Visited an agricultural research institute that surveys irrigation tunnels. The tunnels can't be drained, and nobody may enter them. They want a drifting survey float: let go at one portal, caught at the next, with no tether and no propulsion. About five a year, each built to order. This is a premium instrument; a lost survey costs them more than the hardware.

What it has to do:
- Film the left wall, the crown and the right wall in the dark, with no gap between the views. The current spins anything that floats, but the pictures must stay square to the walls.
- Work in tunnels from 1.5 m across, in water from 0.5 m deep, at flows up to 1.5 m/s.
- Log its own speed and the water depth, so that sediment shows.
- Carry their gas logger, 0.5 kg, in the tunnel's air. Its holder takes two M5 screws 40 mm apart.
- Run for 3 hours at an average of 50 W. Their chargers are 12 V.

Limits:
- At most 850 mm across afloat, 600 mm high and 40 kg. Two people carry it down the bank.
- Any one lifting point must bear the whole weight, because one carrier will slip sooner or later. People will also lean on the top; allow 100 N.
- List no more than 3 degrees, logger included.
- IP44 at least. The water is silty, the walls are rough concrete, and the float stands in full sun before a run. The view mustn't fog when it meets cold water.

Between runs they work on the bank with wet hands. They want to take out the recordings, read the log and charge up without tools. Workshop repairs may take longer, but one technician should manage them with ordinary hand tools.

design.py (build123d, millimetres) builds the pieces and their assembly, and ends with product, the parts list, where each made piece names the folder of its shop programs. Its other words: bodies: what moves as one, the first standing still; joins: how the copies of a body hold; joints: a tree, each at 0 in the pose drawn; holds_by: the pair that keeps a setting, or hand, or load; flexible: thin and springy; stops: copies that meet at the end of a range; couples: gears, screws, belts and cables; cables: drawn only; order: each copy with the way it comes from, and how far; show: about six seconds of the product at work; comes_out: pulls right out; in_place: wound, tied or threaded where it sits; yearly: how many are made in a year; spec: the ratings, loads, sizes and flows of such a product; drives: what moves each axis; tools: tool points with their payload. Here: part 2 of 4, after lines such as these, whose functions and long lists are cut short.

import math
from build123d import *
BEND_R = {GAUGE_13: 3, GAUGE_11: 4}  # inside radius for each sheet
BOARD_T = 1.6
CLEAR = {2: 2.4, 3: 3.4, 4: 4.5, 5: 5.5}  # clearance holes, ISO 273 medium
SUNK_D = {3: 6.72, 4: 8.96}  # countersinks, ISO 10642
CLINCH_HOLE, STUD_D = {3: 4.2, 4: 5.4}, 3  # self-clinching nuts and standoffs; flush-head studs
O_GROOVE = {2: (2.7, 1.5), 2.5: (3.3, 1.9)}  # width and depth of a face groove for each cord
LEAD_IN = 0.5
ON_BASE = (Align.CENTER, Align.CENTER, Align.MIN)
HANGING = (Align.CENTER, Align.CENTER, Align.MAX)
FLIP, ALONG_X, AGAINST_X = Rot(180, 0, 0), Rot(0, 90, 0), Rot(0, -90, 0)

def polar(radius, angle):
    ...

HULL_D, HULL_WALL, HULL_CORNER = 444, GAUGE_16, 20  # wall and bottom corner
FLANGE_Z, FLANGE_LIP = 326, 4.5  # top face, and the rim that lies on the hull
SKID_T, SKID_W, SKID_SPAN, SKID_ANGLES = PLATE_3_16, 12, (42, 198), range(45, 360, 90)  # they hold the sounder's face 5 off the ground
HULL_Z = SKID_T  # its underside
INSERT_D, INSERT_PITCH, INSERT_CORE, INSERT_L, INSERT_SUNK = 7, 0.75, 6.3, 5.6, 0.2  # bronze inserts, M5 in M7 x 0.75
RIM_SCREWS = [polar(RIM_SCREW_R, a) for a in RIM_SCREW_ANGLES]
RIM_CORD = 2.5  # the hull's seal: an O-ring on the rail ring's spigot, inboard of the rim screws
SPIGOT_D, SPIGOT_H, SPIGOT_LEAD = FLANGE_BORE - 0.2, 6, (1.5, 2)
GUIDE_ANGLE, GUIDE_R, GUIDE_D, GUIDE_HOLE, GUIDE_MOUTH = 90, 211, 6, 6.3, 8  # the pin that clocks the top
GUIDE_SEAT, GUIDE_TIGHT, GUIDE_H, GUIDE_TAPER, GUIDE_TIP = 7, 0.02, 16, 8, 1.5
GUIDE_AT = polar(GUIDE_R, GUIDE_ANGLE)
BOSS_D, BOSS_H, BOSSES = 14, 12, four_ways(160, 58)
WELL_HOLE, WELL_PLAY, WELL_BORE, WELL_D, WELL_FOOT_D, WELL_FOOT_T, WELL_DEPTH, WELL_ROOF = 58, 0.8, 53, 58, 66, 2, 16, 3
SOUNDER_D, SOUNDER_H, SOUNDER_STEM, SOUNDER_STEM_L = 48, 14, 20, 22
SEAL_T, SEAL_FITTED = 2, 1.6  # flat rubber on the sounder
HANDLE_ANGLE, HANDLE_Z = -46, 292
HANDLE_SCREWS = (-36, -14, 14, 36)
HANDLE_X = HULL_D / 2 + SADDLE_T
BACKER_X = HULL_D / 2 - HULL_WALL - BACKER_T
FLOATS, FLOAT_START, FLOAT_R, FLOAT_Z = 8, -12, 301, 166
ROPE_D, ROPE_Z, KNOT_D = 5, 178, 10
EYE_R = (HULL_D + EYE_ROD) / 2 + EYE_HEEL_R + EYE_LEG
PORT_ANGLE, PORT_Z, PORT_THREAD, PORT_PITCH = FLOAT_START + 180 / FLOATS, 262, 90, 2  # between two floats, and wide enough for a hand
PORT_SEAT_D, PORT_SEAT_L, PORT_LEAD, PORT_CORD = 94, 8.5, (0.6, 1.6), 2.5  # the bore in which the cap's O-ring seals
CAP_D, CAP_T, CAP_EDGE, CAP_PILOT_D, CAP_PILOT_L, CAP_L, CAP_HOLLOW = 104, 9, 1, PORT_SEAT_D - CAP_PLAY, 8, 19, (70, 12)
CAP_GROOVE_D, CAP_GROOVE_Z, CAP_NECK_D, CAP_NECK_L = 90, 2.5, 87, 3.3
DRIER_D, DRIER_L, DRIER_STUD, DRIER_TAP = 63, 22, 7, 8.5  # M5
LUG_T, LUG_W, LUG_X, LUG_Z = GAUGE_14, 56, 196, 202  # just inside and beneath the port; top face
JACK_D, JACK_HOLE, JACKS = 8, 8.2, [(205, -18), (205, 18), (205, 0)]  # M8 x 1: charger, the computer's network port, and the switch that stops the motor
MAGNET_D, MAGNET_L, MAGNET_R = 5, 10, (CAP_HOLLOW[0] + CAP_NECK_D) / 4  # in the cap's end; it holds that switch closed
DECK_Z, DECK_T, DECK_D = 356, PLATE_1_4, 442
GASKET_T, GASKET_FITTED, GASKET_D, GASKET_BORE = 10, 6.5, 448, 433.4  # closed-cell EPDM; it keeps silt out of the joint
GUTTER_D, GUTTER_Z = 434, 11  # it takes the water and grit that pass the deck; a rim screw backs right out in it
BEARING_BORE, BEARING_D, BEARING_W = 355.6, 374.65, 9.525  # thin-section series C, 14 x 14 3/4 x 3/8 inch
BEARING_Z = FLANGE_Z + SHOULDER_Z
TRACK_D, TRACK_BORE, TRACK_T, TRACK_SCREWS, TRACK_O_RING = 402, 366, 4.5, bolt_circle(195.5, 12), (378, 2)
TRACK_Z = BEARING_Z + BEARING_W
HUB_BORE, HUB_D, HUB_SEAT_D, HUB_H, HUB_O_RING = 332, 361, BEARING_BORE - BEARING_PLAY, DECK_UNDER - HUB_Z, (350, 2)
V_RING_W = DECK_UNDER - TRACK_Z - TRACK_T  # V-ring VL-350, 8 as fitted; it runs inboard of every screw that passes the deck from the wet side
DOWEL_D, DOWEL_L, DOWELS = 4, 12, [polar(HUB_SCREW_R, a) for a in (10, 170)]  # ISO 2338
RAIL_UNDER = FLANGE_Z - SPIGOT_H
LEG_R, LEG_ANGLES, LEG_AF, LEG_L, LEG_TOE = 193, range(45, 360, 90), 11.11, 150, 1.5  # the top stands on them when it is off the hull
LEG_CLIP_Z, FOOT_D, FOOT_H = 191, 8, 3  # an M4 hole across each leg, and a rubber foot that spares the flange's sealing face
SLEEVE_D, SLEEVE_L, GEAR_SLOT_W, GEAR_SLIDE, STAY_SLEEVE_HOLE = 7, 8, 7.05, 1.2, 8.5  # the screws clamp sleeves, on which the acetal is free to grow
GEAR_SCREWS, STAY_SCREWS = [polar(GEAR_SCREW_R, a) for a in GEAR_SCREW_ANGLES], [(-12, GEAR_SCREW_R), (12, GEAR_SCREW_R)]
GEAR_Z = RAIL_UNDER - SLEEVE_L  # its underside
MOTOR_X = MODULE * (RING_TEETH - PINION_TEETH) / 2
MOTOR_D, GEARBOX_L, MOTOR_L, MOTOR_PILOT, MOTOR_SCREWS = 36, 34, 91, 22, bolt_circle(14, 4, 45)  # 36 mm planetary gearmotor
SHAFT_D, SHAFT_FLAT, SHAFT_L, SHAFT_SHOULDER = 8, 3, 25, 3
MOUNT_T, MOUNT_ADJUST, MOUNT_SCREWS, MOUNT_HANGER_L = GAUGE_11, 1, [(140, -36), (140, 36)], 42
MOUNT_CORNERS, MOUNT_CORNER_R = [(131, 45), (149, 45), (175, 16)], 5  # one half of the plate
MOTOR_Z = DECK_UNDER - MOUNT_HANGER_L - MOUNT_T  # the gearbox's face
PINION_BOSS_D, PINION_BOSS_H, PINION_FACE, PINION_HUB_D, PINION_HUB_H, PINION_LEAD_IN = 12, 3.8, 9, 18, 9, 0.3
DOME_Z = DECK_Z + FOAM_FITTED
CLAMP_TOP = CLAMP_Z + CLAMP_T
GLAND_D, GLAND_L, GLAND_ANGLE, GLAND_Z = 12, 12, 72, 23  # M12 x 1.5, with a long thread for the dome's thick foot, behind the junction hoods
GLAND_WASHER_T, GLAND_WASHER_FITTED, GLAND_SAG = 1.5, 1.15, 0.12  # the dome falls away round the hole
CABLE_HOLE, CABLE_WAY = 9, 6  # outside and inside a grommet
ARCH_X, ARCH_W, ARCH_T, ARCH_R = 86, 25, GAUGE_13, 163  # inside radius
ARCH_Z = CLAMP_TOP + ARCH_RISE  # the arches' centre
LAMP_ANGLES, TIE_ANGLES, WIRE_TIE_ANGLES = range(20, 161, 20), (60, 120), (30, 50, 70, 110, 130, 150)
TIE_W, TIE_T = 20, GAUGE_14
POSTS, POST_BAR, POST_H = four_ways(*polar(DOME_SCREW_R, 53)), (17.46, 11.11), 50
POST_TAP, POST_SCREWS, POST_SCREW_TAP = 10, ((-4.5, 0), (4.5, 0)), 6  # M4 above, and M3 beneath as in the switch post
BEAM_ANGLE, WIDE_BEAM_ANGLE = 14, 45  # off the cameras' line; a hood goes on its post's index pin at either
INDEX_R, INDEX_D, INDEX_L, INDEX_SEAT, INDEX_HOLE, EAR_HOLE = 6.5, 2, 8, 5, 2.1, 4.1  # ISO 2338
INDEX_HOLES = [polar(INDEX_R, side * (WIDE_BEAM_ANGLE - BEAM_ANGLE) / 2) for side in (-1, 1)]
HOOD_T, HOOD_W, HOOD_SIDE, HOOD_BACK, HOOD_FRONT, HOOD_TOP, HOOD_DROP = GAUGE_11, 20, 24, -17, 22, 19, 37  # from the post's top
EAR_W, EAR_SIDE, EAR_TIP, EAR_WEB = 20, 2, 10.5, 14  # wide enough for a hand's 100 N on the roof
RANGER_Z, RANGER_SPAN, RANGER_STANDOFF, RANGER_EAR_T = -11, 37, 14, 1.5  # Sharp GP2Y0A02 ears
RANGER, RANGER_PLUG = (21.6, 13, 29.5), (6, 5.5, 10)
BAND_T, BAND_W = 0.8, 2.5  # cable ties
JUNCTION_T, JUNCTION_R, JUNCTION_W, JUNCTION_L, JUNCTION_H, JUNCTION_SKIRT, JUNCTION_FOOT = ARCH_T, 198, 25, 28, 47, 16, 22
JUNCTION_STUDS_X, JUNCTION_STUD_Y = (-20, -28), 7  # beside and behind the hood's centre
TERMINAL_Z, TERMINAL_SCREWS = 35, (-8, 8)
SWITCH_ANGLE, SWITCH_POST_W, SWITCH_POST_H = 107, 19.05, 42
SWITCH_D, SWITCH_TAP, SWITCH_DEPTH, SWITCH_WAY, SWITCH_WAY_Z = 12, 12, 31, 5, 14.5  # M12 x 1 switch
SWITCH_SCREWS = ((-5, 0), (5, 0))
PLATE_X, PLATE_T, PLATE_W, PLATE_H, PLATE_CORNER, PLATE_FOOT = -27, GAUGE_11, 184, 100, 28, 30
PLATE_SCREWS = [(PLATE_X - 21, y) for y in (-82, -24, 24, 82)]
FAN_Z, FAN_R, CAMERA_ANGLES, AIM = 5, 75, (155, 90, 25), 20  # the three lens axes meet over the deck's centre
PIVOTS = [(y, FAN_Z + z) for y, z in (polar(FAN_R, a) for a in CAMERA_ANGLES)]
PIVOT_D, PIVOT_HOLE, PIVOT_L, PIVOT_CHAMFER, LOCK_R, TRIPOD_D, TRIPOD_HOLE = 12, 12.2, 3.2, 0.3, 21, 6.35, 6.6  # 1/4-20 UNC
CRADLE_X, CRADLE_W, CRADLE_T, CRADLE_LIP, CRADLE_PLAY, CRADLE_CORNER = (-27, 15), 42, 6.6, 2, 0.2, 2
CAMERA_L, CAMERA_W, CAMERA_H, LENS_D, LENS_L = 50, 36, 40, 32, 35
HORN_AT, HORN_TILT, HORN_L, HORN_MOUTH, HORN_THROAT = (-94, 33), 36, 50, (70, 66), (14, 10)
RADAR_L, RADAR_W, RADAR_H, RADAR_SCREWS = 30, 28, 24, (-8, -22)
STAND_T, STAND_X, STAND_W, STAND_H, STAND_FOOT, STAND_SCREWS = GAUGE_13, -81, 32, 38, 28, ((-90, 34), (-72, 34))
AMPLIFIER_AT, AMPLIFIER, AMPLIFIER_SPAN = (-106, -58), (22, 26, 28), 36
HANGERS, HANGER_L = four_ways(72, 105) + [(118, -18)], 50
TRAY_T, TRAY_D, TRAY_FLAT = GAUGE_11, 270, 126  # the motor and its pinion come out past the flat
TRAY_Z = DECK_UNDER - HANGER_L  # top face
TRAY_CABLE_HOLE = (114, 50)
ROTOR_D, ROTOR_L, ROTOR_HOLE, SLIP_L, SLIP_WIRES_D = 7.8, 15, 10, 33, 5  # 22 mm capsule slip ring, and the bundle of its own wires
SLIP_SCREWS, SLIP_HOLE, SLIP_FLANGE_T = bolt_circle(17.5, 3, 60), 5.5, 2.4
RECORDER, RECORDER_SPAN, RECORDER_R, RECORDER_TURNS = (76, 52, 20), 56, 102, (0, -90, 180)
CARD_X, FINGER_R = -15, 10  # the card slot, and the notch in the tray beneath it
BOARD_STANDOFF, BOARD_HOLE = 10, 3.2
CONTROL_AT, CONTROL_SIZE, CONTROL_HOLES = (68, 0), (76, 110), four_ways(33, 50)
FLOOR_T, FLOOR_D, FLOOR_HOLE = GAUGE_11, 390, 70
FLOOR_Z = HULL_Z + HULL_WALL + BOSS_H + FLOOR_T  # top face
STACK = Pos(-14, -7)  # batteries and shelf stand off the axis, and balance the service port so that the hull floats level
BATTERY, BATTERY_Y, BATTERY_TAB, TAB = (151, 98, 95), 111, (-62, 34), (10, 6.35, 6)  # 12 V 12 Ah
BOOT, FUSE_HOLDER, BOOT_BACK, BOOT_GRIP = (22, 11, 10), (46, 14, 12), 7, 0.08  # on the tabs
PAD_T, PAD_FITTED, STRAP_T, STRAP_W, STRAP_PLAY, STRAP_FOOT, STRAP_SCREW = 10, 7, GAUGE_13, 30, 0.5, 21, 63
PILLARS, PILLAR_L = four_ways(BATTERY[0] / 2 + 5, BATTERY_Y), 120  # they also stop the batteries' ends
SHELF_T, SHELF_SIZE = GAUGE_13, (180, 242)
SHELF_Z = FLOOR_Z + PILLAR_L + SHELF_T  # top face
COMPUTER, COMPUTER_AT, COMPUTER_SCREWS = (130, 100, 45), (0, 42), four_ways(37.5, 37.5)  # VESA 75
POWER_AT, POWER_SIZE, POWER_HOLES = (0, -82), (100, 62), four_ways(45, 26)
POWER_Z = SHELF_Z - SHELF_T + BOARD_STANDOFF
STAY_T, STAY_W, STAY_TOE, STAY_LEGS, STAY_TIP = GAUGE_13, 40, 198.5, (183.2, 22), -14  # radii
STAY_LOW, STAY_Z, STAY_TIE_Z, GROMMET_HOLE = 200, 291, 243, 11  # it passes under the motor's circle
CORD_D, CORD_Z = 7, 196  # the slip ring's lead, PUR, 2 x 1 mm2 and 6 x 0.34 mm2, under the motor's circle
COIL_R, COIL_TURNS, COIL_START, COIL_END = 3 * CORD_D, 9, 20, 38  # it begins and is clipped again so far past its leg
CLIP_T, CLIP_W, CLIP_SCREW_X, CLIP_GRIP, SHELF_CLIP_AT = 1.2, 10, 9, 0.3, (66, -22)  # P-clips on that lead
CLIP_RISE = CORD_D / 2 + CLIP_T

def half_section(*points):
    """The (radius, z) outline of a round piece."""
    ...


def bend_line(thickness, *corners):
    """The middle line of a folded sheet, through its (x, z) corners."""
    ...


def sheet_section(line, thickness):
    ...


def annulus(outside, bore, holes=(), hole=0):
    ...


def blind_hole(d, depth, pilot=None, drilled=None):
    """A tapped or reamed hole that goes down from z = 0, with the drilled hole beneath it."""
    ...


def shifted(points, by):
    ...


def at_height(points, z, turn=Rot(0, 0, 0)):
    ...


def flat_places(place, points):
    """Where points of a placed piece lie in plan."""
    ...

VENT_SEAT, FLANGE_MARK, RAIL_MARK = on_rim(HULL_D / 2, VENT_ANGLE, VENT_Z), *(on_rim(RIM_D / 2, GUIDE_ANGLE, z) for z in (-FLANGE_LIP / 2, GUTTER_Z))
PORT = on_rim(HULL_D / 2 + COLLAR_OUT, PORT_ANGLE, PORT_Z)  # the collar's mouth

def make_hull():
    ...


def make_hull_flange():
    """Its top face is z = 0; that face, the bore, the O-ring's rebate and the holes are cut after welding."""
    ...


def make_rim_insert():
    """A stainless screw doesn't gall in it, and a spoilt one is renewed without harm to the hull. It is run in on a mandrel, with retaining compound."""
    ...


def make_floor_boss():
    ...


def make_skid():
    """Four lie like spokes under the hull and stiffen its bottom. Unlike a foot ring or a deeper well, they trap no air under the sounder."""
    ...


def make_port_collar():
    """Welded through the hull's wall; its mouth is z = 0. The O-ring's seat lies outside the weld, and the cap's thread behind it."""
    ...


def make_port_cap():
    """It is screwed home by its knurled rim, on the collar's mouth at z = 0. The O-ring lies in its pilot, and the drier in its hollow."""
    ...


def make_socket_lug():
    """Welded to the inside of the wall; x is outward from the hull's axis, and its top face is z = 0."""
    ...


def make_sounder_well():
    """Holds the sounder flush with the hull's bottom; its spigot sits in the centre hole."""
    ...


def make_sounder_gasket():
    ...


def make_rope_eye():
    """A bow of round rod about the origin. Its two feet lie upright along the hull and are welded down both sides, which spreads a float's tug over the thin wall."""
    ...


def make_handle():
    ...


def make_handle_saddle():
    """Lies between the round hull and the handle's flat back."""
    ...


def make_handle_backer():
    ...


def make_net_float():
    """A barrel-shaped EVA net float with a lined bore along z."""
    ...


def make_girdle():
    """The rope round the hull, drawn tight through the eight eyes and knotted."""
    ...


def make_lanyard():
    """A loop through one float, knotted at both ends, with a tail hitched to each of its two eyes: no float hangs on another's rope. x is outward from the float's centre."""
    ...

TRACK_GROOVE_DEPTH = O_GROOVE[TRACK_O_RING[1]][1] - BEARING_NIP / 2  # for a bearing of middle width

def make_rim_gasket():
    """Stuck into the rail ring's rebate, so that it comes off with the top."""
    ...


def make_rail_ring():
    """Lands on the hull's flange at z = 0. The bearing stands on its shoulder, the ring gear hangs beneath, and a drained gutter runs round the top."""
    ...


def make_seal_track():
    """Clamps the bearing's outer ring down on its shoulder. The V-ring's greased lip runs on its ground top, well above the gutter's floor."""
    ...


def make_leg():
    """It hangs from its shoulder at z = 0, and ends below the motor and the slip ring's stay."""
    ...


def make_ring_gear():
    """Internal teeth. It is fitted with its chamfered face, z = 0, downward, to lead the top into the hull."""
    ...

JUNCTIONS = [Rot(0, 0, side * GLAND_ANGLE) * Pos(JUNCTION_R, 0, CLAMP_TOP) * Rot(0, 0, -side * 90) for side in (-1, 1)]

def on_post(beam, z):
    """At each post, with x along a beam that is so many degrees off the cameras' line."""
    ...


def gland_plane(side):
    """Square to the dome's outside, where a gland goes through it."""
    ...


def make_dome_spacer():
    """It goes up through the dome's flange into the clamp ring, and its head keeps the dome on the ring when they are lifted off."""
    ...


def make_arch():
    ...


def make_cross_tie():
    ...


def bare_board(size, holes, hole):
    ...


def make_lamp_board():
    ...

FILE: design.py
# ================================================================ rangefinders, junction hoods, main switch
def make_sensor_post():
    """Two screws hold it on the clamp ring. On its top a pin sets the hood's angle, and one screw clamps it."""
    with BuildPart() as post:
        Box(*POST_BAR, POST_H, align=ON_BASE)
        add([place * blind_hole(3, POST_SCREW_TAP) for place in at_height(POST_SCREWS, 0, FLIP)], mode=Mode.SUBTRACT)
        add(Pos(0, 0, POST_H) * blind_hole(4, POST_TAP), mode=Mode.SUBTRACT)
        add(Pos(INDEX_R, 0, POST_H) * blind_hole(INDEX_D, INDEX_SEAT, INDEX_D - 0.2, INDEX_SEAT + 0.5), mode=Mode.SUBTRACT)
    return post.part


def hood_lines():
    """The back and roof, and the back and ear."""
    back = HOOD_BACK + HOOD_T / 2
    return [bend_line(HOOD_T, (back, -HOOD_DROP), (back, z), (x, z)) for x, z in ((HOOD_FRONT, HOOD_TOP - HOOD_T / 2), (EAR_TIP, HOOD_T / 2))]


RANGER_HOLES = (RANGER_Z - RANGER_SPAN / 2, RANGER_Z + RANGER_SPAN / 2)


def make_left_hood():
    """The roof lies left of the post, looking along the beam (+x)."""
    roof, ear = hood_lines()
    with BuildPart() as hood:
        extrude(Pos(0, HOOD_SIDE) * sheet_section(roof, HOOD_T), HOOD_W / 2, both=True)
        extrude(Pos(0, EAR_SIDE) * sheet_section(ear, HOOD_T), EAR_W / 2, both=True)
        with Locations((HOOD_BACK, EAR_SIDE, -EAR_WEB)):
            Box(2 * HOOD_T, EAR_W, HOOD_DROP, align=HANGING, mode=Mode.SUBTRACT)
        with BuildSketch(Plane.YZ.offset(HOOD_BACK)):  # the gusset slants away from the dome
            near, far, top = EAR_SIDE - EAR_W / 2, HOOD_SIDE - HOOD_W / 2, -BEND_R[HOOD_T] - HOOD_T
            Polygon((near, -EAR_WEB), (far, near - far - EAR_WEB), (far, top), (near, top), align=None)
        extrude(amount=HOOD_T)
        Hole(EAR_HOLE / 2)
        with Locations(*INDEX_HOLES):
            Hole(INDEX_HOLE / 2)
        with Locations(Plane.YZ.offset(HOOD_BACK)), Locations(*[(HOOD_SIDE, z) for z in RANGER_HOLES]):
            Cylinder(CLINCH_HOLE[3] / 2, HOOD_T, align=ON_BASE, mode=Mode.SUBTRACT)
    return hood.part


def make_right_hood():
    with BuildPart() as hood:
        mirror(make_left_hood(), Plane.XZ)
    return hood.part


def junction_line():
    t, x = JUNCTION_T / 2, (JUNCTION_W - JUNCTION_T) / 2
    return bend_line(JUNCTION_T, (-x - JUNCTION_FOOT, t), (-x, t), (-x, JUNCTION_H - t), (x, JUNCTION_H - t), (x, JUNCTION_H - JUNCTION_SKIRT))


JUNCTION_FOOT_HOLES = [(x, side * JUNCTION_STUD_Y) for x in JUNCTION_STUDS_X for side in (-1, 1)]


def make_junction_hood():
    """Roofs a gland and its terminal block; two pairs of holes let one piece serve both sides."""
    with BuildPart() as hood:
        extrude(sheet_section(junction_line(), JUNCTION_T), JUNCTION_L / 2, both=True)
        with Locations(*JUNCTION_FOOT_HOLES):
            Hole(CLEAR[3] / 2)
        with Locations(Plane.YZ.offset(-JUNCTION_W / 2)), Locations(*[(y, TERMINAL_Z) for y in TERMINAL_SCREWS]):
            Cylinder(CLEAR[3] / 2, JUNCTION_T, align=ON_BASE, mode=Mode.SUBTRACT)
    return hood.part


def make_switch_post():
    with BuildPart() as post:
        Box(SWITCH_POST_W, SWITCH_POST_W, SWITCH_POST_H, align=ON_BASE)
        add(Pos(0, 0, SWITCH_POST_H) * blind_hole(SWITCH_D, SWITCH_TAP, SWITCH_D - 1, SWITCH_DEPTH), mode=Mode.SUBTRACT)
        add([place * blind_hole(3, POST_SCREW_TAP) for place in at_height(SWITCH_SCREWS, 0, FLIP)], mode=Mode.SUBTRACT)
        with Locations(Plane.YZ), Locations((0, SWITCH_WAY_Z)):
            Cylinder(SWITCH_WAY / 2, SWITCH_POST_W, align=HANGING, mode=Mode.SUBTRACT)
    return post.part


# ================================================================ cameras and Doppler meter
def camera_plate_line():
    t = PLATE_T / 2
    return bend_line(PLATE_T, (-t, PLATE_H), (-t, t), (-PLATE_FOOT, t))


def make_camera_plate():
    """The cameras hang on its face x = 0; each has a pivot hole and a curved slot for its lock screw."""
    with BuildPart() as plate:
        extrude(sheet_section(camera_plate_line(), PLATE_T), PLATE_W / 2, both=True)
        chamfer(plate.edges().filter_by(Axis.X).group_by(Axis.Z)[-1], PLATE_CORNER)
        with BuildSketch(Plane.YZ):
            for pivot, angle in zip(PIVOTS, CAMERA_ANGLES):
                with BuildLine(mode=Mode.PRIVATE):
                    swing = CenterArc(pivot, LOCK_R, angle + 180 - AIM, 2 * AIM)
                SlotArc(swing, CLEAR[4] - 0.2)
            with Locations(*PIVOTS):
                Circle(PIVOT_HOLE / 2)
        extrude(amount=-PLATE_T, mode=Mode.SUBTRACT)
        with Locations(*shifted(PLATE_SCREWS, (-PLATE_X, 0))):
            Hole(CLEAR[4] / 2)
    return plate.part


def make_camera_cradle():
    """Its pivot boss turns in the camera plate; two lips keep the camera in line."""
    with BuildPart() as cradle:
        with BuildSketch():
            with Locations((sum(CRADLE_X) / 2, 0)):
                RectangleRounded(CRADLE_X[1] - CRADLE_X[0], CRADLE_W, CRADLE_CORNER)
        extrude(amount=CRADLE_T + CRADLE_LIP)
        with Locations((0, 0, CRADLE_T)):
            Box(2 * CAMERA_L, CAMERA_W + CRADLE_PLAY, CRADLE_LIP, align=ON_BASE, mode=Mode.SUBTRACT)
        Cylinder(PIVOT_D / 2, PIVOT_L, align=HANGING)
        chamfer(cradle.edges().sort_by(Axis.Z)[0], PIVOT_CHAMFER)
        Hole(TRIPOD_HOLE / 2)
        with Locations((-LOCK_R, 0)):
            Hole(4 / 2)
    return cradle.part


RADAR_HOLES = shifted([polar(-x, -HORN_TILT) for x in RADAR_SCREWS], HORN_AT)  # (x, z) over the deck


def doppler_stand_line():
    t = STAND_T / 2
    return bend_line(STAND_T, (t, STAND_H), (t, t), (STAND_FOOT, t))


def make_doppler_stand():
    with BuildPart() as stand:
        extrude(sheet_section(doppler_stand_line(), STAND_T), STAND_W / 2, both=True)
        with Locations(*[(y - RADAR_W / 2, STAND_X - x) for x, y in STAND_SCREWS]):
            Hole(CLEAR[4] / 2)
        with Locations(Plane.YZ), Locations(*[(STAND_X - x, z) for x, z in RADAR_HOLES]):
            Hole(CLEAR[3] / 2)
    return stand.part


# ================================================================ turret tray
RECORDER_PLACES = [Rot(0, 0, turn) * Pos(0, -RECORDER_R, TRAY_Z) for turn in RECORDER_TURNS]
RECORDER_FEET = [(-RECORDER_SPAN / 2, 0), (RECORDER_SPAN / 2, 0)]
RECORDER_SCREWS = [at for place in RECORDER_PLACES for at in flat_places(place, RECORDER_FEET)]
FINGER_NOTCHES = [at for place in RECORDER_PLACES for at in flat_places(place, [(CARD_X, -RECORDER[1] / 2 - FINGER_R)])]


def make_turret_tray():
    """Its top face is z = 0."""
    with BuildPart() as tray:
        Cylinder(TRAY_D / 2, TRAY_T, align=HANGING)
        split(bisect_by=Plane.YZ.offset(TRAY_FLAT), keep=Keep.BOTTOM)
        for places, size in (([(0, 0)], ROTOR_HOLE), ([TRAY_CABLE_HOLE], CABLE_HOLE), (HANGERS, CLEAR[4]), (RECORDER_SCREWS, CLEAR[3]), (FINGER_NOTCHES, 2 * FINGER_R),
                             (SLIP_SCREWS, CLINCH_HOLE[4]), (shifted(CONTROL_HOLES, CONTROL_AT), CLINCH_HOLE[3])):
            with Locations(*places):
                Hole(size / 2)
    return tray.part


def make_motor_plate():
    """It hangs from the deck close under the ring gear, and comes off from below with motor and pinion on it; its two slots set the backlash, to 0.3 at the ring's tightest place."""
    with BuildPart() as plate:
        with BuildSketch():
            outline = Polygon(*[(x, -y) for x, y in MOUNT_CORNERS], *reversed(MOUNT_CORNERS), align=None)
            fillet(outline.vertices(), MOUNT_CORNER_R)
            with Locations(*MOUNT_SCREWS):
                SlotCenterToCenter(MOUNT_ADJUST, CLEAR[4], mode=Mode.SUBTRACT)
            with Locations((MOTOR_X, 0)):
                Circle((MOTOR_PILOT + 0.3) / 2, mode=Mode.SUBTRACT)
                with Locations(*MOTOR_SCREWS):
                    Circle(CLEAR[3] / 2, mode=Mode.SUBTRACT)
        extrude(amount=MOUNT_T)
    return plate.part


def make_control_board():
    with BuildPart() as board:
        extrude(bare_board(CONTROL_SIZE, CONTROL_HOLES, BOARD_HOLE), BOARD_T)
    return board.part


# ================================================================ hull floor
BATTERIES, PILLAR_FEET = flat_places(STACK, [(0, -BATTERY_Y), (0, BATTERY_Y)]), flat_places(STACK, PILLARS)
STRAP_SCREWS = [(x, y + foot) for x, y in BATTERIES for foot in (-STRAP_SCREW, STRAP_SCREW)]
LEG_PLACES = [Rot(0, 0, a) * Pos(LEG_R, 0, RAIL_UNDER) * Rot(0, 0, 90) for a in LEG_ANGLES]
LEG_CLIP = LEG_PLACES[0] * Pos(0, LEG_AF / 2, LEG_CLIP_Z - CLIP_SCREW_X - RAIL_UNDER) * Location(Plane(origin=(0, 0, 0), x_dir=(0, 0, 1), z_dir=(0, 1, 0)))
FLOOR_CLIP = LEG_PLACES[0] * Pos(-COIL_END, LEG_AF / 2 + CLIP_RISE, FLOOR_Z - RAIL_UNDER) * Rot(0, 0, 90)
SHELF_CLIP = Pos(*SHELF_CLIP_AT, SHELF_Z) * Rot(0, 0, -90)
CLIPS = [FLOOR_CLIP, STACK * SHELF_CLIP, LEG_CLIP]
FLOOR_CLIP_SCREW, SHELF_CLIP_SCREW = (flat_places(place, [(CLIP_SCREW_X, 0)])[0] for place in (FLOOR_CLIP, SHELF_CLIP))


def make_floor_tray():
    """Its top face is z = 0."""
    with BuildPart() as tray:
        extrude(annulus(FLOOR_D, FLOOR_HOLE, BOSSES + PILLAR_FEET, CLEAR[5]), -FLOOR_T)
        with Locations(*STRAP_SCREWS, FLOOR_CLIP_SCREW):
            Hole(CLINCH_HOLE[4] / 2)
    return tray.part


def strap_line():
    t = STRAP_T / 2
    x, top = BATTERY[1] / 2 + STRAP_PLAY + t, BATTERY[2] + PAD_FITTED + t
    return bend_line(STRAP_T, (-x - STRAP_FOOT, t), (-x, t), (-x, top), (x, top), (x, t), (x + STRAP_FOOT, t))


def make_battery_strap():
    with BuildPart() as strap:
        extrude(sheet_section(strap_line(), STRAP_T), STRAP_W / 2, both=True)
        with GridLocations(2 * STRAP_SCREW, 0, 2, 1):
            Hole(CLEAR[4] / 2)
    return strap.part


def make_battery_pad():
    with BuildPart() as pad:
        with BuildSketch():
            RectangleRounded(STRAP_W, BATTERY[1] - 8, 2)
        extrude(amount=PAD_T)
    return pad.part


def make_shelf():
    """Its top face is z = 0."""
    with BuildPart() as shelf:
        with BuildSketch():
            RectangleRounded(*SHELF_SIZE, 8)
        extrude(amount=-SHELF_T)
        for places, size in ((PILLARS, CLEAR[5]), (shifted(COMPUTER_SCREWS, COMPUTER_AT), CLEAR[4]),
                             (shifted(POWER_HOLES, POWER_AT), CLINCH_HOLE[3]), ([SHELF_CLIP_SCREW], CLINCH_HOLE[4])):
            with Locations(*places):
                Hole(size / 2)
    return shelf.part


def stay_line():
    foot, top, (outer, inner) = GEAR_Z - STAY_T / 2, STAY_Z - STAY_T / 2, STAY_LEGS
    return bend_line(STAY_T, (STAY_TOE, foot), (outer, foot), (outer, STAY_LOW), (inner, STAY_LOW), (inner, top), (STAY_TIP, top))


def make_slip_ring_stay():
    """Hangs from the rail ring on two sleeves, so that it lifts off with the top, and holds the slip ring's rotor still through a grommet that yields to run-out."""
    with BuildPart() as stay:
        extrude(sheet_section(stay_line(), STAY_T), STAY_W / 2, both=True)
        with Locations(Plane.XY.offset(STAY_Z)):
            Hole(GROMMET_HOLE / 2)
            with Locations(*[(y, x) for x, y in STAY_SCREWS]):
                Hole(CLEAR[4] / 2)
    return stay.part


def make_power_board():
    with BuildPart() as board:
        extrude(bare_board(POWER_SIZE, POWER_HOLES, BOARD_HOLE), BOARD_T)
    return board.part


# ================================================================ standard parts
def hexagon(across_flats, z=0):
    with BuildSketch(Plane.XY.offset(z)) as shape:
        RegularPolygon(across_flats / 2, 6, major_radius=False)
    return shape.sketch


def shank(d, length):
    return (0, -length), (0.38 * d, -length), (d / 2, 0.12 * d - length)


def make_button_screw(d, length):
    """ISO 7380."""
    head, high, key = 1.9 * d, 0.55 * d, {3: 2, 4: 2.5, 5: 3}[d]
    with BuildPart() as screw:
        revolve(half_section(*shank(d, length), (d / 2, 0), (head / 2, 0), (head / 2, 0.15 * high), (0.8 * d, 0.55 * high), (0.4 * d, high), (0, high)))
        extrude(hexagon(key, high), -0.6 * high, mode=Mode.SUBTRACT)
    return screw.part


def make_cap_screw(d, length):
    """ISO 4762."""
    head, key = {2: (3.8, 1.5), 4: (7, 3), 5: (8.5, 4)}[d]
    with BuildPart() as screw:
        revolve(half_section(*shank(d, length), (d / 2, 0), (head / 2, 0), (head / 2, 0.9 * d), (head / 2 - 0.08 * d, d), (0, d)))
        extrude(hexagon(key, d), -0.55 * d, mode=Mode.SUBTRACT)
    return screw.part


def make_sunk_screw(d, length):
    """ISO 10642."""
    with BuildPart() as screw:
        revolve(half_section(*shank(d, length), (d / 2, (d - SUNK_D[d]) / 2), (SUNK_D[d] / 2, 0), (0, 0)))
        extrude(hexagon({3: 2, 4: 2.5}[d]), -0.44 * d, mode=Mode.SUBTRACT)
    return screw.part


def make_set_screw(d, length):
    """ISO 4026."""
    with BuildPart() as screw:
        revolve(half_section(*shank(d, length), (d / 2, 0), (0, 0)))
        extrude(hexagon(d / 2), -0.55 * d, mode=Mode.SUBTRACT)
    return screw.part


def make_tripod_screw():
    """1/4-20 UNC x 5/8 button head."""
    with BuildPart() as screw:
        revolve(half_section(*shank(TRIPOD_D, 15.9), (TRIPOD_D / 2, 0), (5.5, 0), (5.5, 0.8), (4.5, 2.3), (2.6, 3.3), (0, 3.3)))
        extrude(hexagon(4, 3.3), -2.2, mode=Mode.SUBTRACT)
    return screw.part


def make_washer(bore, outside, thickness):
    with BuildPart() as washer:
        extrude(annulus(outside, bore), thickness)
    return washer.part


def make_nut(d, across_flats, high):
    with BuildPart() as nut:
        extrude(hexagon(across_flats), high)
        Hole(d / 2)
    return nut.part


def make_lock_nut():
    """ISO 10511 M3."""
    with BuildPart() as nut:
        extrude(hexagon(5.5), 2.4)
        revolve(half_section((0, 2.4), (2.6, 2.4), (2.2, 4), (0, 4)))
        Hole(STUD_D / 2)
    return nut.part


def make_clinch_stud(length):
    with BuildPart() as stud:
        Cylinder(STUD_D / 2, length, align=ON_BASE)
        chamfer(stud.edges().sort_by(Axis.Z)[-1], 0.12 * STUD_D)
    return stud.part


def make_dowel(d, length):
    with BuildPart() as dowel:
        Cylinder(d / 2, length, align=ON_BASE)
        chamfer(dowel.edges().filter_by(GeomType.CIRCLE), 0.1 * d)
    return dowel.part


def make_guide_pin():
    """It stands out from z = 0, and is full size before the rim screws touch."""
    r = (GUIDE_D + GUIDE_TIGHT) / 2
    with BuildPart() as pin:
        revolve(half_section((0, -GUIDE_SEAT), (r - LEAD_IN, -GUIDE_SEAT), (r, LEAD_IN - GUIDE_SEAT), (r, GUIDE_H - GUIDE_TAPER), (GUIDE_TIP / 2, GUIDE_H), (0, GUIDE_H)))
    return pin.part


def make_clinch_nut():
    with BuildPart() as nut:
        revolve(half_section((2, -0.9), (CLINCH_HOLE[4] / 2, -0.9), (CLINCH_HOLE[4] / 2, 0), (3.95, 0), (3.95, 2), (2, 2)))
    return nut.part


def make_clinch_standoff(length):
    with BuildPart() as standoff:
        extrude(annulus(CLINCH_HOLE[3], 3), length)
    return standoff.part


def make_hex_standoff(d, across_flats, length):
    with BuildPart() as standoff:
        extrude(hexagon(across_flats), length)
        with Locations(Plane.XY, Plane.XY.offset(length - 3 * d)):
            Cylinder(d / 2, 3 * d, align=ON_BASE, mode=Mode.SUBTRACT)
    return standoff.part


def make_gland():
    with BuildPart() as gland:
        revolve(half_section((0, -GLAND_L), (6, -GLAND_L), (6, 5.5), (8.35, 5.5), (8.35, 16), (7.9, 17.5), (6, 22), (0, 22)))
        extrude(hexagon(15), 3.5)
        Hole(6 / 2)
    return gland.part


def make_breather():
    """Its shoulder is z = 0; the membrane lies under the cap."""
    with BuildPart() as breather:
        extrude(hexagon(16), 3)
        revolve(half_section((0, -10), (GLAND_D / 2, -10), (GLAND_D / 2, 4), (7.5, 4), (7.5, 5.5), (6.5, 6.5), (0, 6.5)))
    return breather.part


def make_grommet(bore, hole, panel):
    """The panel's top face is z = 0."""
    inside, seat, rim, lip = bore / 2, hole / 2, hole / 2 + 2, 1.5
    with BuildPart() as grommet:
        revolve(half_section((inside, lip), (rim, lip), (rim, 0), (seat, 0), (seat, -panel), (rim, -panel), (rim, -panel - lip), (inside, -panel - lip)))
    return grommet.part


def make_lead_seal():
    """A plug that seals one lead in a hole."""
    with BuildPart() as seal:
        revolve(half_section((1, 1), (3.5, 1), (3.5, 0), (SWITCH_WAY / 2 + 0.3, 0), (SWITCH_WAY / 2 + 0.3, -3.5), (1, -3.5)))
    return seal.part


def make_wire_tie(wide, high):
    """Round a strip and the wires on it."""
    with BuildPart() as tie:
        with BuildSketch(Plane.XZ):
            with Locations((0, -BAND_T)):
                Rectangle(wide + 2 * BAND_T, high + 2 * BAND_T, align=(Align.CENTER, Align.MIN))
            Rectangle(wide, high, align=(Align.CENTER, Align.MIN), mode=Mode.SUBTRACT)
            with Locations((wide / 2 - 2, -BAND_T)):
                Rectangle(4, 3, align=(Align.CENTER, Align.MAX))
        extrude(amount=BAND_W / 2, both=True)
    return tie.part


def make_cable_clip():
    """A P-clip on z = 0; the lead runs along y."""
    with BuildPart() as clip:
        with BuildSketch(Plane.XZ):
            Rectangle(CLIP_SCREW_X + CLIP_W / 2, 2 * CLIP_T, align=Align.MIN)
            with Locations((0, CLIP_RISE)):
                Circle(CLIP_RISE)
                Circle((CORD_D - CLIP_GRIP) / 2, mode=Mode.SUBTRACT)
        extrude(amount=CLIP_W / 2, both=True)
        with Locations((CLIP_SCREW_X, 0)):
            Hole(CLEAR[4] / 2)
    return clip.part


def make_rubber_foot():
    with BuildPart() as foot:
        Cone(0.4 * FOOT_D, FOOT_D / 2, FOOT_H, align=HANGING)
    return foot.part


def make_panel_socket():
    """Its shoulder is z = 0."""
    with BuildPart() as jack:
        revolve(half_section((0, -13), (3.25, -13), (3.25, -8), (JACK_D / 2, -8), (JACK_D / 2, 0), (5, 0), (5, 2), (2.8, 2), (2.8, -7), (0, -7)))
    return jack.part


def make_port_switch():
    """Its shoulder is z = 0. The reed stands upright in it, beside the cap's magnet."""
    with BuildPart() as switch:
        revolve(half_section((0, -13), (3.25, -13), (3.25, -8), (JACK_D / 2, -8), (JACK_D / 2, 0), (5, 0), (5, 13), (0, 13)))
    return switch.part


def make_rangefinder_tie():
    """Round a rangefinder's waist, between its lenses; it keeps the plug in."""
    long, side, plug = RANGER[0], RANGER[1] / 2, RANGER[1] / 2 + RANGER_PLUG[1]
    with BuildSketch() as waist:
        Polygon((0, -plug), (RANGER_PLUG[0], -plug), (long, -side), (long, side), (0, side), align=None)
    with BuildPart() as tie:
        with BuildSketch():
            offset(waist.sketch, BAND_T)
            with Locations((long, side)):
                Rectangle(4.5, 4.5, align=(Align.MAX, Align.MIN))
            add(waist.sketch, mode=Mode.SUBTRACT)
        extrude(amount=BAND_W / 2, both=True)
    return tie.part


def make_o_ring(bore, cord):
    with BuildPart() as ring:
        Torus((bore + cord) / 2, cord / 2)
    return ring.part


# ================================================================ bought units
def make_bearing_outer_ring():
    race, middle = (BEARING_BORE + BEARING_D) / 4, BEARING_W / 2
    with BuildPart() as ring:
        revolve(half_section((race + 1.1, 0), (BEARING_D / 2 - 0.6, 0), (BEARING_D / 2, 0.6), (BEARING_D / 2, BEARING_W - 0.6), (BEARING_D / 2 - 0.6, BEARING_W),
                             (race + 1.1, BEARING_W), (race + 1.1, middle + 1.8), (race + 2.9, middle), (race + 1.1, middle - 1.8)))
    return ring.part


def make_bearing_inner_ring():
    """With its row of balls as one ridge."""
    race, middle = (BEARING_BORE + BEARING_D) / 4, BEARING_W / 2
    with BuildPart() as ring:
        revolve(half_section((race - 1.1, 0), (BEARING_BORE / 2 + 0.6, 0), (BEARING_BORE / 2, 0.6), (BEARING_BORE / 2, BEARING_W - 0.6), (BEARING_BORE / 2 + 0.6, BEARING_W),
                             (race - 1.1, BEARING_W), (race - 1.1, middle + 2.4), (race + 0.4, middle + 2.4), (race + 2.8, middle), (race + 0.4, middle - 2.4), (race - 1.1, middle - 2.4)))
    return ring.part


def make_v_ring():
    """Its back is z = 0, against the deck; its lip presses down on the seal track."""
    # It is sold about a tenth smaller, and grips by its stretch; drawn at the hub's size
    r, lip = HUB_D / 2, -V_RING_W - 0.4
    with BuildPart() as seal:
        revolve(half_section((r, 0), (r, -6), (r + 6.2, lip), (r + 7, lip + 1.4), (r + 2.5, -5.5), (r + 6.5, -4.5), (r + 6.5, 0)))
    return seal.part


def make_gearmotor():
    """The gearbox's face is z = 0; the terminals lie at the side of the motor's end."""
    r, way = MOTOR_D / 2, SHAFT_D / 2 + 0.03
    with BuildPart() as motor:
        revolve(half_section((0, -MOTOR_L - 4), (6.5, -MOTOR_L - 4), (6.5, -MOTOR_L), (r, -MOTOR_L), (r, -GEARBOX_L - 2), (r - 2, -GEARBOX_L - 2), (r - 2, -GEARBOX_L), (r, -GEARBOX_L),
                             (r, 0), (MOTOR_PILOT / 2, 0), (MOTOR_PILOT / 2, 2), (way, 2), (way, -12), (0, -12)))
        with Locations(*MOTOR_SCREWS):
            Cylinder(3 / 2, 6, align=HANGING, mode=Mode.SUBTRACT)
        with Locations((-r, 0, -MOTOR_L)):
            Box(8, 12, 10, align=ON_BASE)
    return motor.part


def make_gearmotor_shaft():
    r, collar = SHAFT_D / 2, PINION_BOSS_D / 2
    with BuildPart() as shaft:
        revolve(half_section((0, -11.9), (r, -11.9), (r, 2.1), (collar, 2.1), (collar, SHAFT_SHOULDER), (r, SHAFT_SHOULDER), (r, SHAFT_L - LEAD_IN), (r - LEAD_IN, SHAFT_L), (0, SHAFT_L)))
        with Locations((SHAFT_FLAT, 0, 10)):
            Box(r, SHAFT_D, SHAFT_L, align=(Align.MIN, Align.CENTER, Align.MIN), mode=Mode.SUBTRACT)
    return shaft.part


def make_slip_ring():
    with BuildPart() as capsule:
        extrude(annulus(44.5, ROTOR_D + 0.1, SLIP_SCREWS, SLIP_HOLE), SLIP_FLANGE_T)
        revolve(half_section((ROTOR_D / 2 + 0.05, 0), (11, 0), (11, SLIP_L), (0, SLIP_L), (0, 20), (ROTOR_D / 2 + 0.05, 20)))
    return capsule.part


def make_slip_ring_rotor():
    with BuildPart() as rotor:
        revolve(half_section((0, 19.9), (ROTOR_D / 2, 19.9), (ROTOR_D / 2, LEAD_IN - ROTOR_L), (ROTOR_D / 2 - LEAD_IN, -ROTOR_L), (0, -ROTOR_L)))
    return rotor.part

def make_camera():
    """It looks along +x, and its tripod socket is at the origin."""
    with BuildPart() as camera:
        Box(CAMERA_L, CAMERA_W, CAMERA_H, align=ON_BASE)
        fillet(camera.edges().filter_by(Axis.X), 2)
        Cylinder(TRIPOD_D / 2, 6.5, align=ON_BASE, mode=Mode.SUBTRACT)
        r = LENS_D / 2
        lens = half_section((0, 0), (r - 2, 0), (r - 2, 6), (r, 6), (r, 14), (r - 1, 14), (r - 1, 18), (r, 18), (r, LENS_L), (r - 2, LENS_L), (r - 6, LENS_L - 4), (0, LENS_L - 2))
        revolve(Pos(CAMERA_L / 2, 0, CAMERA_H / 2) * Rot(0, 90, 0) * lens, Axis((0, 0, CAMERA_H / 2), (1, 0, 0)))
        with Locations(Plane.YZ.offset(-CAMERA_L / 2)), Locations((0, CAMERA_H / 2)):
            Cylinder(5, 8, align=HANGING)
    return camera.part


def make_doppler_meter():
    """The horn opens along +x from its throat at the origin."""
    with BuildPart() as meter:
        Box(RADAR_L, RADAR_W, RADAR_H, align=(Align.MAX, Align.CENTER, Align.CENTER))
        for wall, mode in ((0, Mode.ADD), (2.4, Mode.SUBTRACT)):
            for x, (w, h) in ((0, HORN_THROAT), (HORN_L, HORN_MOUTH)):
                with BuildSketch(Plane.YZ.offset(x)):
                    Rectangle(w - wall, h - wall)
            loft(mode=mode)
        with Locations(Plane.XZ.offset(RADAR_W / 2)), Locations(*[(x, 0) for x in RADAR_SCREWS]):
            Cylinder(3 / 2, 8, align=HANGING, mode=Mode.SUBTRACT)
        with Locations(Plane.XZ.offset(-RADAR_W / 2)), Locations((-RADAR_L / 2, 0)):
            Cylinder(3.5, 5, align=HANGING)
    return meter.part


def make_amplifier():
    with BuildPart() as amplifier:
        Box(*AMPLIFIER, align=ON_BASE)
        Box(AMPLIFIER[0], AMPLIFIER_SPAN + 8, 1.5, align=ON_BASE)
        with GridLocations(0, AMPLIFIER_SPAN, 1, 2):
            Hole(CLEAR[3] / 2)
    return amplifier.part


def make_rangefinder():
    """It stands upright and looks along +x from the back of its ears."""
    at_back = (Align.MIN, Align.CENTER, Align.CENTER)
    with BuildPart() as ranger:
        with BuildSketch(Plane.YZ):
            SlotCenterToCenter(RANGER_SPAN, 7.5, rotation=90)
            with GridLocations(0, RANGER_SPAN, 1, 2):
                Circle(3.2 / 2, mode=Mode.SUBTRACT)
        extrude(amount=RANGER_EAR_T)
        Box(*RANGER, align=at_back)
        with Locations((0, -(RANGER[1] + RANGER_PLUG[1]) / 2)):
            Box(*RANGER_PLUG, align=at_back)
        with Locations(Plane.YZ.offset(RANGER[0])), GridLocations(0, 16, 1, 2):
            Cylinder(5, 2, align=HANGING, mode=Mode.SUBTRACT)
    return ranger.part


def make_terminal_block():
    """Its foot is x = 0."""
    with BuildPart() as block:
        Box(12, 26, 12, align=(Align.MIN, Align.CENTER, Align.CENTER))
        with Locations(Plane.YZ), Locations(*[(y, 0) for y in TERMINAL_SCREWS]):
            Cylinder(3 / 2, 6, align=ON_BASE, mode=Mode.SUBTRACT)
    return block.part


def make_main_switch():
    with BuildPart() as switch:
        revolve(half_section((0, -20), (4.5, -20), (4.5, -10), (SWITCH_D / 2, -10), (SWITCH_D / 2, 0), (7, 0), (7, 1.5), (4.5, 1.5), (4.5, 3.5), (3.5, 4.5), (0, 4.5)))
    return switch.part


def make_recorder():
    """Its sockets face +y. The card slot faces -y, outward, where a hand reaches it through the service port once the turret is turned there."""
    with BuildPart() as recorder:
        Box(*RECORDER, align=ON_BASE)
        fillet(recorder.edges().filter_by(Axis.Y), 2)
        with Locations(*RECORDER_FEET):
            Cylinder(3 / 2, 7, align=ON_BASE, mode=Mode.SUBTRACT)
        with Locations((CARD_X, -RECORDER[1] / 2, RECORDER[2] / 2)):
            Box(25, 8, 2.5, mode=Mode.SUBTRACT)
    return recorder.part


def make_computer():
    with BuildPart() as computer:
        Box(*COMPUTER, align=ON_BASE)
        with Locations((0, 0, COMPUTER[2])), GridLocations(0, 9, 1, 10):
            Box(COMPUTER[0], 5, 7, align=HANGING, mode=Mode.SUBTRACT)
        with Locations(*COMPUTER_SCREWS):
            Cylinder(4 / 2, 8, align=ON_BASE, mode=Mode.SUBTRACT)
    return computer.part


def make_battery():
    with BuildPart() as battery:
        Box(*BATTERY, align=ON_BASE)
        fillet(battery.edges().filter_by(Axis.Z), 3)
        with Locations((BATTERY_TAB[0], 0, BATTERY[2])), GridLocations(0, 2 * BATTERY_TAB[1], 1, 2):
            Box(*TAB, align=ON_BASE)
    return battery.part


def make_terminal_boot(size):
    """An insulated receptacle that covers the tab at the origin; its lead leaves toward -x."""
    with BuildPart() as boot:
        with Locations((BOOT_BACK, 0)):
            Box(*size, align=(Align.MAX, Align.CENTER, Align.MIN))
        fillet(boot.edges().filter_by(Axis.X).group_by(Axis.Z)[-1], 2)
        Box(TAB[0], TAB[1] - BOOT_GRIP, TAB[2], align=ON_BASE, mode=Mode.SUBTRACT)
    return boot.part


def make_battery_fuse():
    """A fuse holder that sits on the plus tab itself, so that no lead is unfused; its blade is drawn out beside the shelf."""
    with BuildPart() as holder:
        add(make_terminal_boot(FUSE_HOLDER))
        with Locations((BOOT_BACK - FUSE_HOLDER[0] + 4, 0, FUSE_HOLDER[2])):
            Box(4, 10, 5, align=ON_BASE)
    return holder.part


def make_drier():
    """A tin of silica gel, unscrewed from the port's cap and baked dry after each run, so that the dome doesn't fog. Its shoulder is z = 0."""
    with BuildPart() as drier:
        Cylinder(DRIER_D / 2, DRIER_L, align=HANGING)
        fillet(drier.edges().sort_by(Axis.Z)[0], 3)
        Cylinder(5 / 2, DRIER_STUD, align=ON_BASE)
    return drier.part


def make_sounder():
    """Its shoulder is z = 0. Its face looks down, nearly flush with the hull, so that it traps no air."""
    with BuildPart() as sounder:
        revolve(half_section((0, -SOUNDER_H), (SOUNDER_D / 2 - 2, -SOUNDER_H), (SOUNDER_D / 2, 2 - SOUNDER_H), (SOUNDER_D / 2, 0),
                             (SOUNDER_STEM / 2, 0), (SOUNDER_STEM / 2, SOUNDER_STEM_L), (0, SOUNDER_STEM_L)))
    return sounder.part


# ================================================================ where the copies stand
HANDLES = [Rot(0, 0, HANDLE_ANGLE + a) * Pos(HANDLE_X, 0, HANDLE_Z) for a in (0, 180)]
STATIONS = [Rot(0, 0, FLOAT_START + 360 * k / FLOATS) * Pos(FLOAT_R, 0, FLOAT_Z) for k in range(FLOATS)]
GIRDLE_PLACE = Pos(0, 0, ROPE_Z) * Rot(0, 0, FLOAT_START + 180 / FLOATS)
EYES = [GIRDLE_PLACE * Rot(0, 0, 360 * k / FLOATS) * Pos(EYE_R, 0) * Rot(90, 0, 0) for k in range(FLOATS)]
PLUS_TABS, MINUS_TABS = (at_height(shifted(BATTERIES, (BATTERY_TAB[0], pole * BATTERY_TAB[1])), FLOOR_Z + BATTERY[2]) for pole in (-1, 1))
LUG_PLACE = Rot(0, 0, PORT_ANGLE) * Pos(0, 0, LUG_Z)
JACK_PLACES = [LUG_PLACE * Pos(*at) for at in JACKS]
MOTOR_PLACE = Pos(MOTOR_X, 0, MOTOR_Z)
GLAND_SEATS = [Pos(0, 0, DOME_Z) * Location(gland_plane(side)) * Pos(0, 0, -GLAND_SAG) for side in (-1, 1)]
GLANDS = [place * Pos(0, 0, GLAND_WASHER_FITTED) for place in GLAND_SEATS]
ARCHES = [Pos(side * ARCH_X, 0, CLAMP_TOP) * Rot(0, 0, side * 90) for side in (-1, 1)]


def on_arch(x, angle, above=0):
    """On the arches' outside, at an angle from the -y foot: y runs along the strip, z points away from the dome."""
    return Pos(x, 0, ARCH_Z) * Rot(90 - angle, 0, 0) * Pos(0, 0, ARCH_R + ARCH_T + above)


LAMPS = [on_arch(x, a, TIE_T if a in TIE_ANGLES else 0) for x in (-ARCH_X, ARCH_X) for a in LAMP_ANGLES]
PLAIN_LAMPS, TIE_LAMPS = ([place for place, a in zip(LAMPS, [*LAMP_ANGLES] * 2) if (a in TIE_ANGLES) == tied] for tied in (False, True))
HOODS = on_post(BEAM_ANGLE, CLAMP_TOP + POST_H)
HOOD_HANDS = [-1 if x * y > 0 else 1 for x, y in POSTS]  # 1: a left hood
RANGERS = [place * Pos(HOOD_BACK + RANGER_STANDOFF, hand * HOOD_SIDE, RANGER_Z) * Rot(90 - 90 * hand, 0, 0) for place, hand in zip(HOODS, HOOD_HANDS)]
RANGER_EARS = [place * Pos(0, 0, z * RANGER_SPAN / 2) * ALONG_X for place in RANGERS for z in (-1, 1)]
TERMINALS = [place * Pos(JUNCTION_T - JUNCTION_W / 2, 0, TERMINAL_Z) for place in JUNCTIONS]
CRADLES = [Location(Plane((PLATE_X, y, DECK_Z + z), x_dir=(0, *polar(1, a)), z_dir=(1, 0, 0))) for (y, z), a in zip(PIVOTS, CAMERA_ANGLES)]
DOPPLER_PLACE = Pos(HORN_AT[0], 0, DECK_Z + HORN_AT[1]) * Rot(0, 0, 180) * Rot(0, -HORN_TILT, 0)

if __name__ == "__main__":
    screw_m3x6, screw_m3x8, screw_m4x8, screw_m4x10 = (make_button_screw(*size) for size in ((3, 6), (3, 8), (4, 8), (4, 10)))
    screw_m5x10, screw_m5x14, screw_m5x16, screw_m5x20 = (make_button_screw(5, length) for length in (10, 14, 16, 20))
    screw_m4x12, screw_m4x16, screw_m4x18 = (make_button_screw(4, length) for length in (12, 16, 18))
    cap_m2x4, cap_m2x6, cap_m4x10, cap_m5x18 = (make_cap_screw(*size) for size in ((2, 4), (2, 6), (4, 10), (5, 18)))
    sunk_m3x8, sunk_m4x14, tripod_screw, dowel, index_pin = make_sunk_screw(3, 8), make_sunk_screw(4, 14), make_tripod_screw(), make_dowel(DOWEL_D, DOWEL_L), make_dowel(INDEX_D, INDEX_L)
    washer_m5, lock_washer, pivot_washer, gear_washer = make_washer(5.3, 10, 1), make_washer(4.3, 9, 0.8), make_washer(6.4, 18, 1.6), make_washer(4.3, 12, 1)
    sleeve, ring_stud, lock_nut, leg, rangefinder_tie = make_washer(4.3, SLEEVE_D, SLEEVE_L), make_clinch_stud(10), make_lock_nut(), make_leg(), make_rangefinder_tie()
    battery_fuse, terminal_boot, motor_hanger = make_battery_fuse(), make_terminal_boot(BOOT), make_hex_standoff(4, 7, MOUNT_HANGER_L)
    clinch_nut, board_standoff, ranger_standoff = make_clinch_nut(), make_clinch_standoff(BOARD_STANDOFF), make_clinch_standoff(RANGER_STANDOFF)
    hanger, pillar = make_hex_standoff(4, 7, HANGER_L), make_hex_standoff(5, 8, PILLAR_L)
    gland, gland_nut, wire_tie, terminal_block = make_gland(), make_nut(GLAND_D, 15, 3), make_wire_tie(ARCH_W, ARCH_T + 5.5), make_terminal_block()
    gland_washer, spacer, skid, rim_insert = make_washer(GLAND_D, 15, GLAND_WASHER_T), make_dome_spacer(), make_skid(), make_rim_insert()
    cable_clip, rubber_foot, panel_socket, socket_nut = make_cable_clip(), make_rubber_foot(), make_panel_socket(), make_nut(JACK_D, 13, 4)
    floor_boss, rope_eye, handle, saddle, backer = make_floor_boss(), make_rope_eye(), make_handle(), make_handle_saddle(), make_handle_backer()
    net_float, lanyard, battery, strap, pad = make_net_float(), make_lanyard(), make_battery(), make_battery_strap(), make_battery_pad()
    arch, cross_tie, lamp_board, sensor_post, junction_hood = make_arch(), make_cross_tie(), make_lamp_board(), make_sensor_post(), make_junction_hood()
    left_hood, right_hood, rangefinder, recorder, cradle, camera = make_left_hood(), make_right_hood(), make_rangefinder(), make_recorder(), make_camera_cradle(), make_camera()
    assembly = Compound(children=[
        Pos(0, 0, 0) * make_hull(),  # Hull-1
        Pos(0, 0, FLANGE_Z) * make_hull_flange(),  # Hull flange-1
        Pos(*GUIDE_AT, FLANGE_Z) * make_guide_pin(),  # Guide pin-1
        *[place * rim_insert for place in at_height(RIM_SCREWS, FLANGE_Z - INSERT_SUNK - INSERT_L)],  # Rim insert
        *[Rot(0, 0, a) * Pos(sum(SKID_SPAN) / 2, 0) * skid for a in SKID_ANGLES],  # Skid
        PORT * make_port_collar(),  # Port collar-1
        PORT * make_port_cap(),  # Port cap-1
        PORT * Pos(0, 0, -CAP_GROOVE_Z - O_GROOVE[PORT_CORD][0] / 2) * make_o_ring(CAP_GROOVE_D, PORT_CORD),  # Port O-ring-1
        PORT * Pos(0, 0, CAP_HOLLOW[1] - CAP_L) * make_drier(),  # Drier-1
        PORT * Pos(MAGNET_R, 0, -CAP_L) * make_dowel(MAGNET_D, MAGNET_L),  # Port magnet-1
        LUG_PLACE * make_socket_lug(),  # Socket lug-1
        JACK_PLACES[0] * panel_socket,  # Charging socket-1
        JACK_PLACES[1] * panel_socket,  # Data socket-1
        JACK_PLACES[2] * make_port_switch(),  # Port switch-1
        *[place * Pos(0, 0, -LUG_T) * FLIP * socket_nut for place in JACK_PLACES],  # Socket nut
        VENT_SEAT * Pos(0, 0, -GLAND_SAG) * gland_washer,  # Breather washer-1
        VENT_SEAT * Pos(0, 0, GLAND_WASHER_FITTED - GLAND_SAG) * make_breather(),  # Breather-1
        VENT_SEAT * Pos(0, 0, -HULL_WALL - GLAND_SAG) * FLIP * gland_nut,  # Breather nut-1
        *[place * floor_boss for place in at_height(BOSSES, HULL_Z + HULL_WALL)],  # Floor boss
        *[place * rope_eye for place in EYES],  # Rope eye
        Pos(0, 0, HULL_Z) * make_sounder_well(),  # Sounder well-1
        Pos(0, 0, HULL_Z + WELL_DEPTH - SEAL_T) * make_sounder_gasket(),  # Sounder gasket-1
        Pos(0, 0, HULL_Z + WELL_DEPTH - SEAL_FITTED) * make_sounder(),  # Depth sounder-1
        Pos(0, 0, HULL_Z + WELL_DEPTH + WELL_ROOF) * make_nut(SOUNDER_STEM, 30, 10),  # Sounder nut-1
        *[place * handle for place in HANDLES],  # Handle
        *[place * saddle for place in HANDLES],  # Handle saddle
        *[place * Pos(BACKER_X - HANDLE_X, 0) * backer for place in HANDLES],  # Handle backer
        *[place * Pos(BACKER_X - HANDLE_X, y) * AGAINST_X * washer_m5 for place in HANDLES for y in HANDLE_SCREWS],  # Handle washer
        *[place * Pos(BACKER_X - HANDLE_X - 1, y) * AGAINST_X * screw_m5x20 for place in HANDLES for y in HANDLE_SCREWS],  # Handle screw
        GIRDLE_PLACE * make_girdle(),  # Girdle rope-1
        *[place * Rot(90, 0, 0) * net_float for place in STATIONS],  # Net float
        *[place * lanyard for place in STATIONS],  # Lanyard

        Pos(0, 0, FLOOR_Z) * make_floor_tray(),  # Floor tray-1
        *[place * screw_m5x10 for place in at_height(BOSSES, FLOOR_Z)],  # Floor screw
        *[place * battery for place in at_height(BATTERIES, FLOOR_Z)],  # Battery
        *[place * battery_fuse for place in PLUS_TABS],  # Battery fuse
        *[place * terminal_boot for place in MINUS_TABS],  # Terminal boot
        *[place * pad for place in at_height(BATTERIES, FLOOR_Z + BATTERY[2] + PAD_FITTED - PAD_T)],  # Battery pad
        *[place * strap for place in at_height(BATTERIES, FLOOR_Z, Rot(0, 0, 90))],  # Battery strap
        *[place * clinch_nut for place in at_height(STRAP_SCREWS, FLOOR_Z - FLOOR_T, FLIP)],  # Strap nut
        *[place * screw_m4x8 for place in at_height(STRAP_SCREWS, FLOOR_Z + STRAP_T)],  # Strap screw
        *[place * pillar for place in at_height(PILLAR_FEET, FLOOR_Z)],  # Shelf pillar
        *[place * screw_m5x10 for place in at_height(PILLAR_FEET, FLOOR_Z - FLOOR_T, FLIP)],  # Pillar screw
        STACK * Pos(0, 0, SHELF_Z) * make_shelf(),  # Shelf-1
        *[place * screw_m5x10 for place in at_height(PILLAR_FEET, SHELF_Z)],  # Shelf screw
        STACK * Pos(*COMPUTER_AT, SHELF_Z) * make_computer(),  # Computer-1
        *[STACK * place * screw_m4x8 for place in at_height(shifted(COMPUTER_SCREWS, COMPUTER_AT), SHELF_Z - SHELF_T, FLIP)],  # Computer screw
        *[STACK * place * board_standoff for place in at_height(shifted(POWER_HOLES, POWER_AT), SHELF_Z - SHELF_T)],  # Power board standoff
        STACK * Pos(*POWER_AT, POWER_Z) * make_power_board(),  # Power board-1
        *[STACK * place * screw_m3x6 for place in at_height(shifted(POWER_HOLES, POWER_AT), POWER_Z + BOARD_T)],  # Power board screw
        *[place * cable_clip for place in CLIPS],  # Lead clip
        *[place * Pos(CLIP_SCREW_X, 0, 2 * CLIP_T) * screw_m4x8 for place in CLIPS],  # Clip screw
        *[place * Pos(CLIP_SCREW_X, 0, -sheet) * FLIP * clinch_nut for place, sheet in zip(CLIPS, (FLOOR_T, SHELF_T))],  # Clip nut

        Pos(0, 0, FLANGE_Z - (GASKET_T - GASKET_FITTED) / 2) * make_rim_gasket(),  # Rim gasket-1
        Pos(0, 0, FLANGE_Z) * make_rail_ring(),  # Rail ring-1
        Pos(0, 0, FLANGE_Z - RIM_CORD / 2) * make_o_ring(SPIGOT_D, RIM_CORD),  # Rim O-ring-1
        *[place * washer_m5 for place in at_height(RIM_SCREWS, FLANGE_Z + GUTTER_Z)],  # Rim washer
        *[place * cap_m5x18 for place in at_height(RIM_SCREWS, FLANGE_Z + GUTTER_Z + 1)],  # Rim screw
        Pos(0, 0, BEARING_Z) * make_bearing_outer_ring(),  # Bearing outer ring-1
        Pos(0, 0, BEARING_Z) * make_bearing_inner_ring(),  # Bearing inner ring-1
        Pos(0, 0, FLANGE_Z + GUTTER_Z - TRACK_GROOVE_DEPTH + TRACK_O_RING[1] / 2) * make_o_ring(*TRACK_O_RING),  # Track O-ring-1
        Pos(0, 0, TRACK_Z) * make_seal_track(),  # Seal track-1
        *[place * screw_m4x12 for place in at_height(TRACK_SCREWS, TRACK_Z + TRACK_T)],  # Track screw
        Pos(0, 0, GEAR_Z) * Rot(0, 180, 0) * make_ring_gear(),  # Ring gear-1
        *[place * sleeve for place in at_height(GEAR_SCREWS + STAY_SCREWS, GEAR_Z)],  # Gear sleeve
        *[place * gear_washer for place in at_height(GEAR_SCREWS, GEAR_Z, FLIP)],  # Gear washer
        *[place * screw_m4x16 for place in at_height(GEAR_SCREWS, GEAR_Z - 1, FLIP)],  # Ring gear screw
        *[place * leg for place in LEG_PLACES],  # Leg
        *[place * Pos(0, 0, -LEG_L) * rubber_foot for place in LEG_PLACES],  # Leg foot
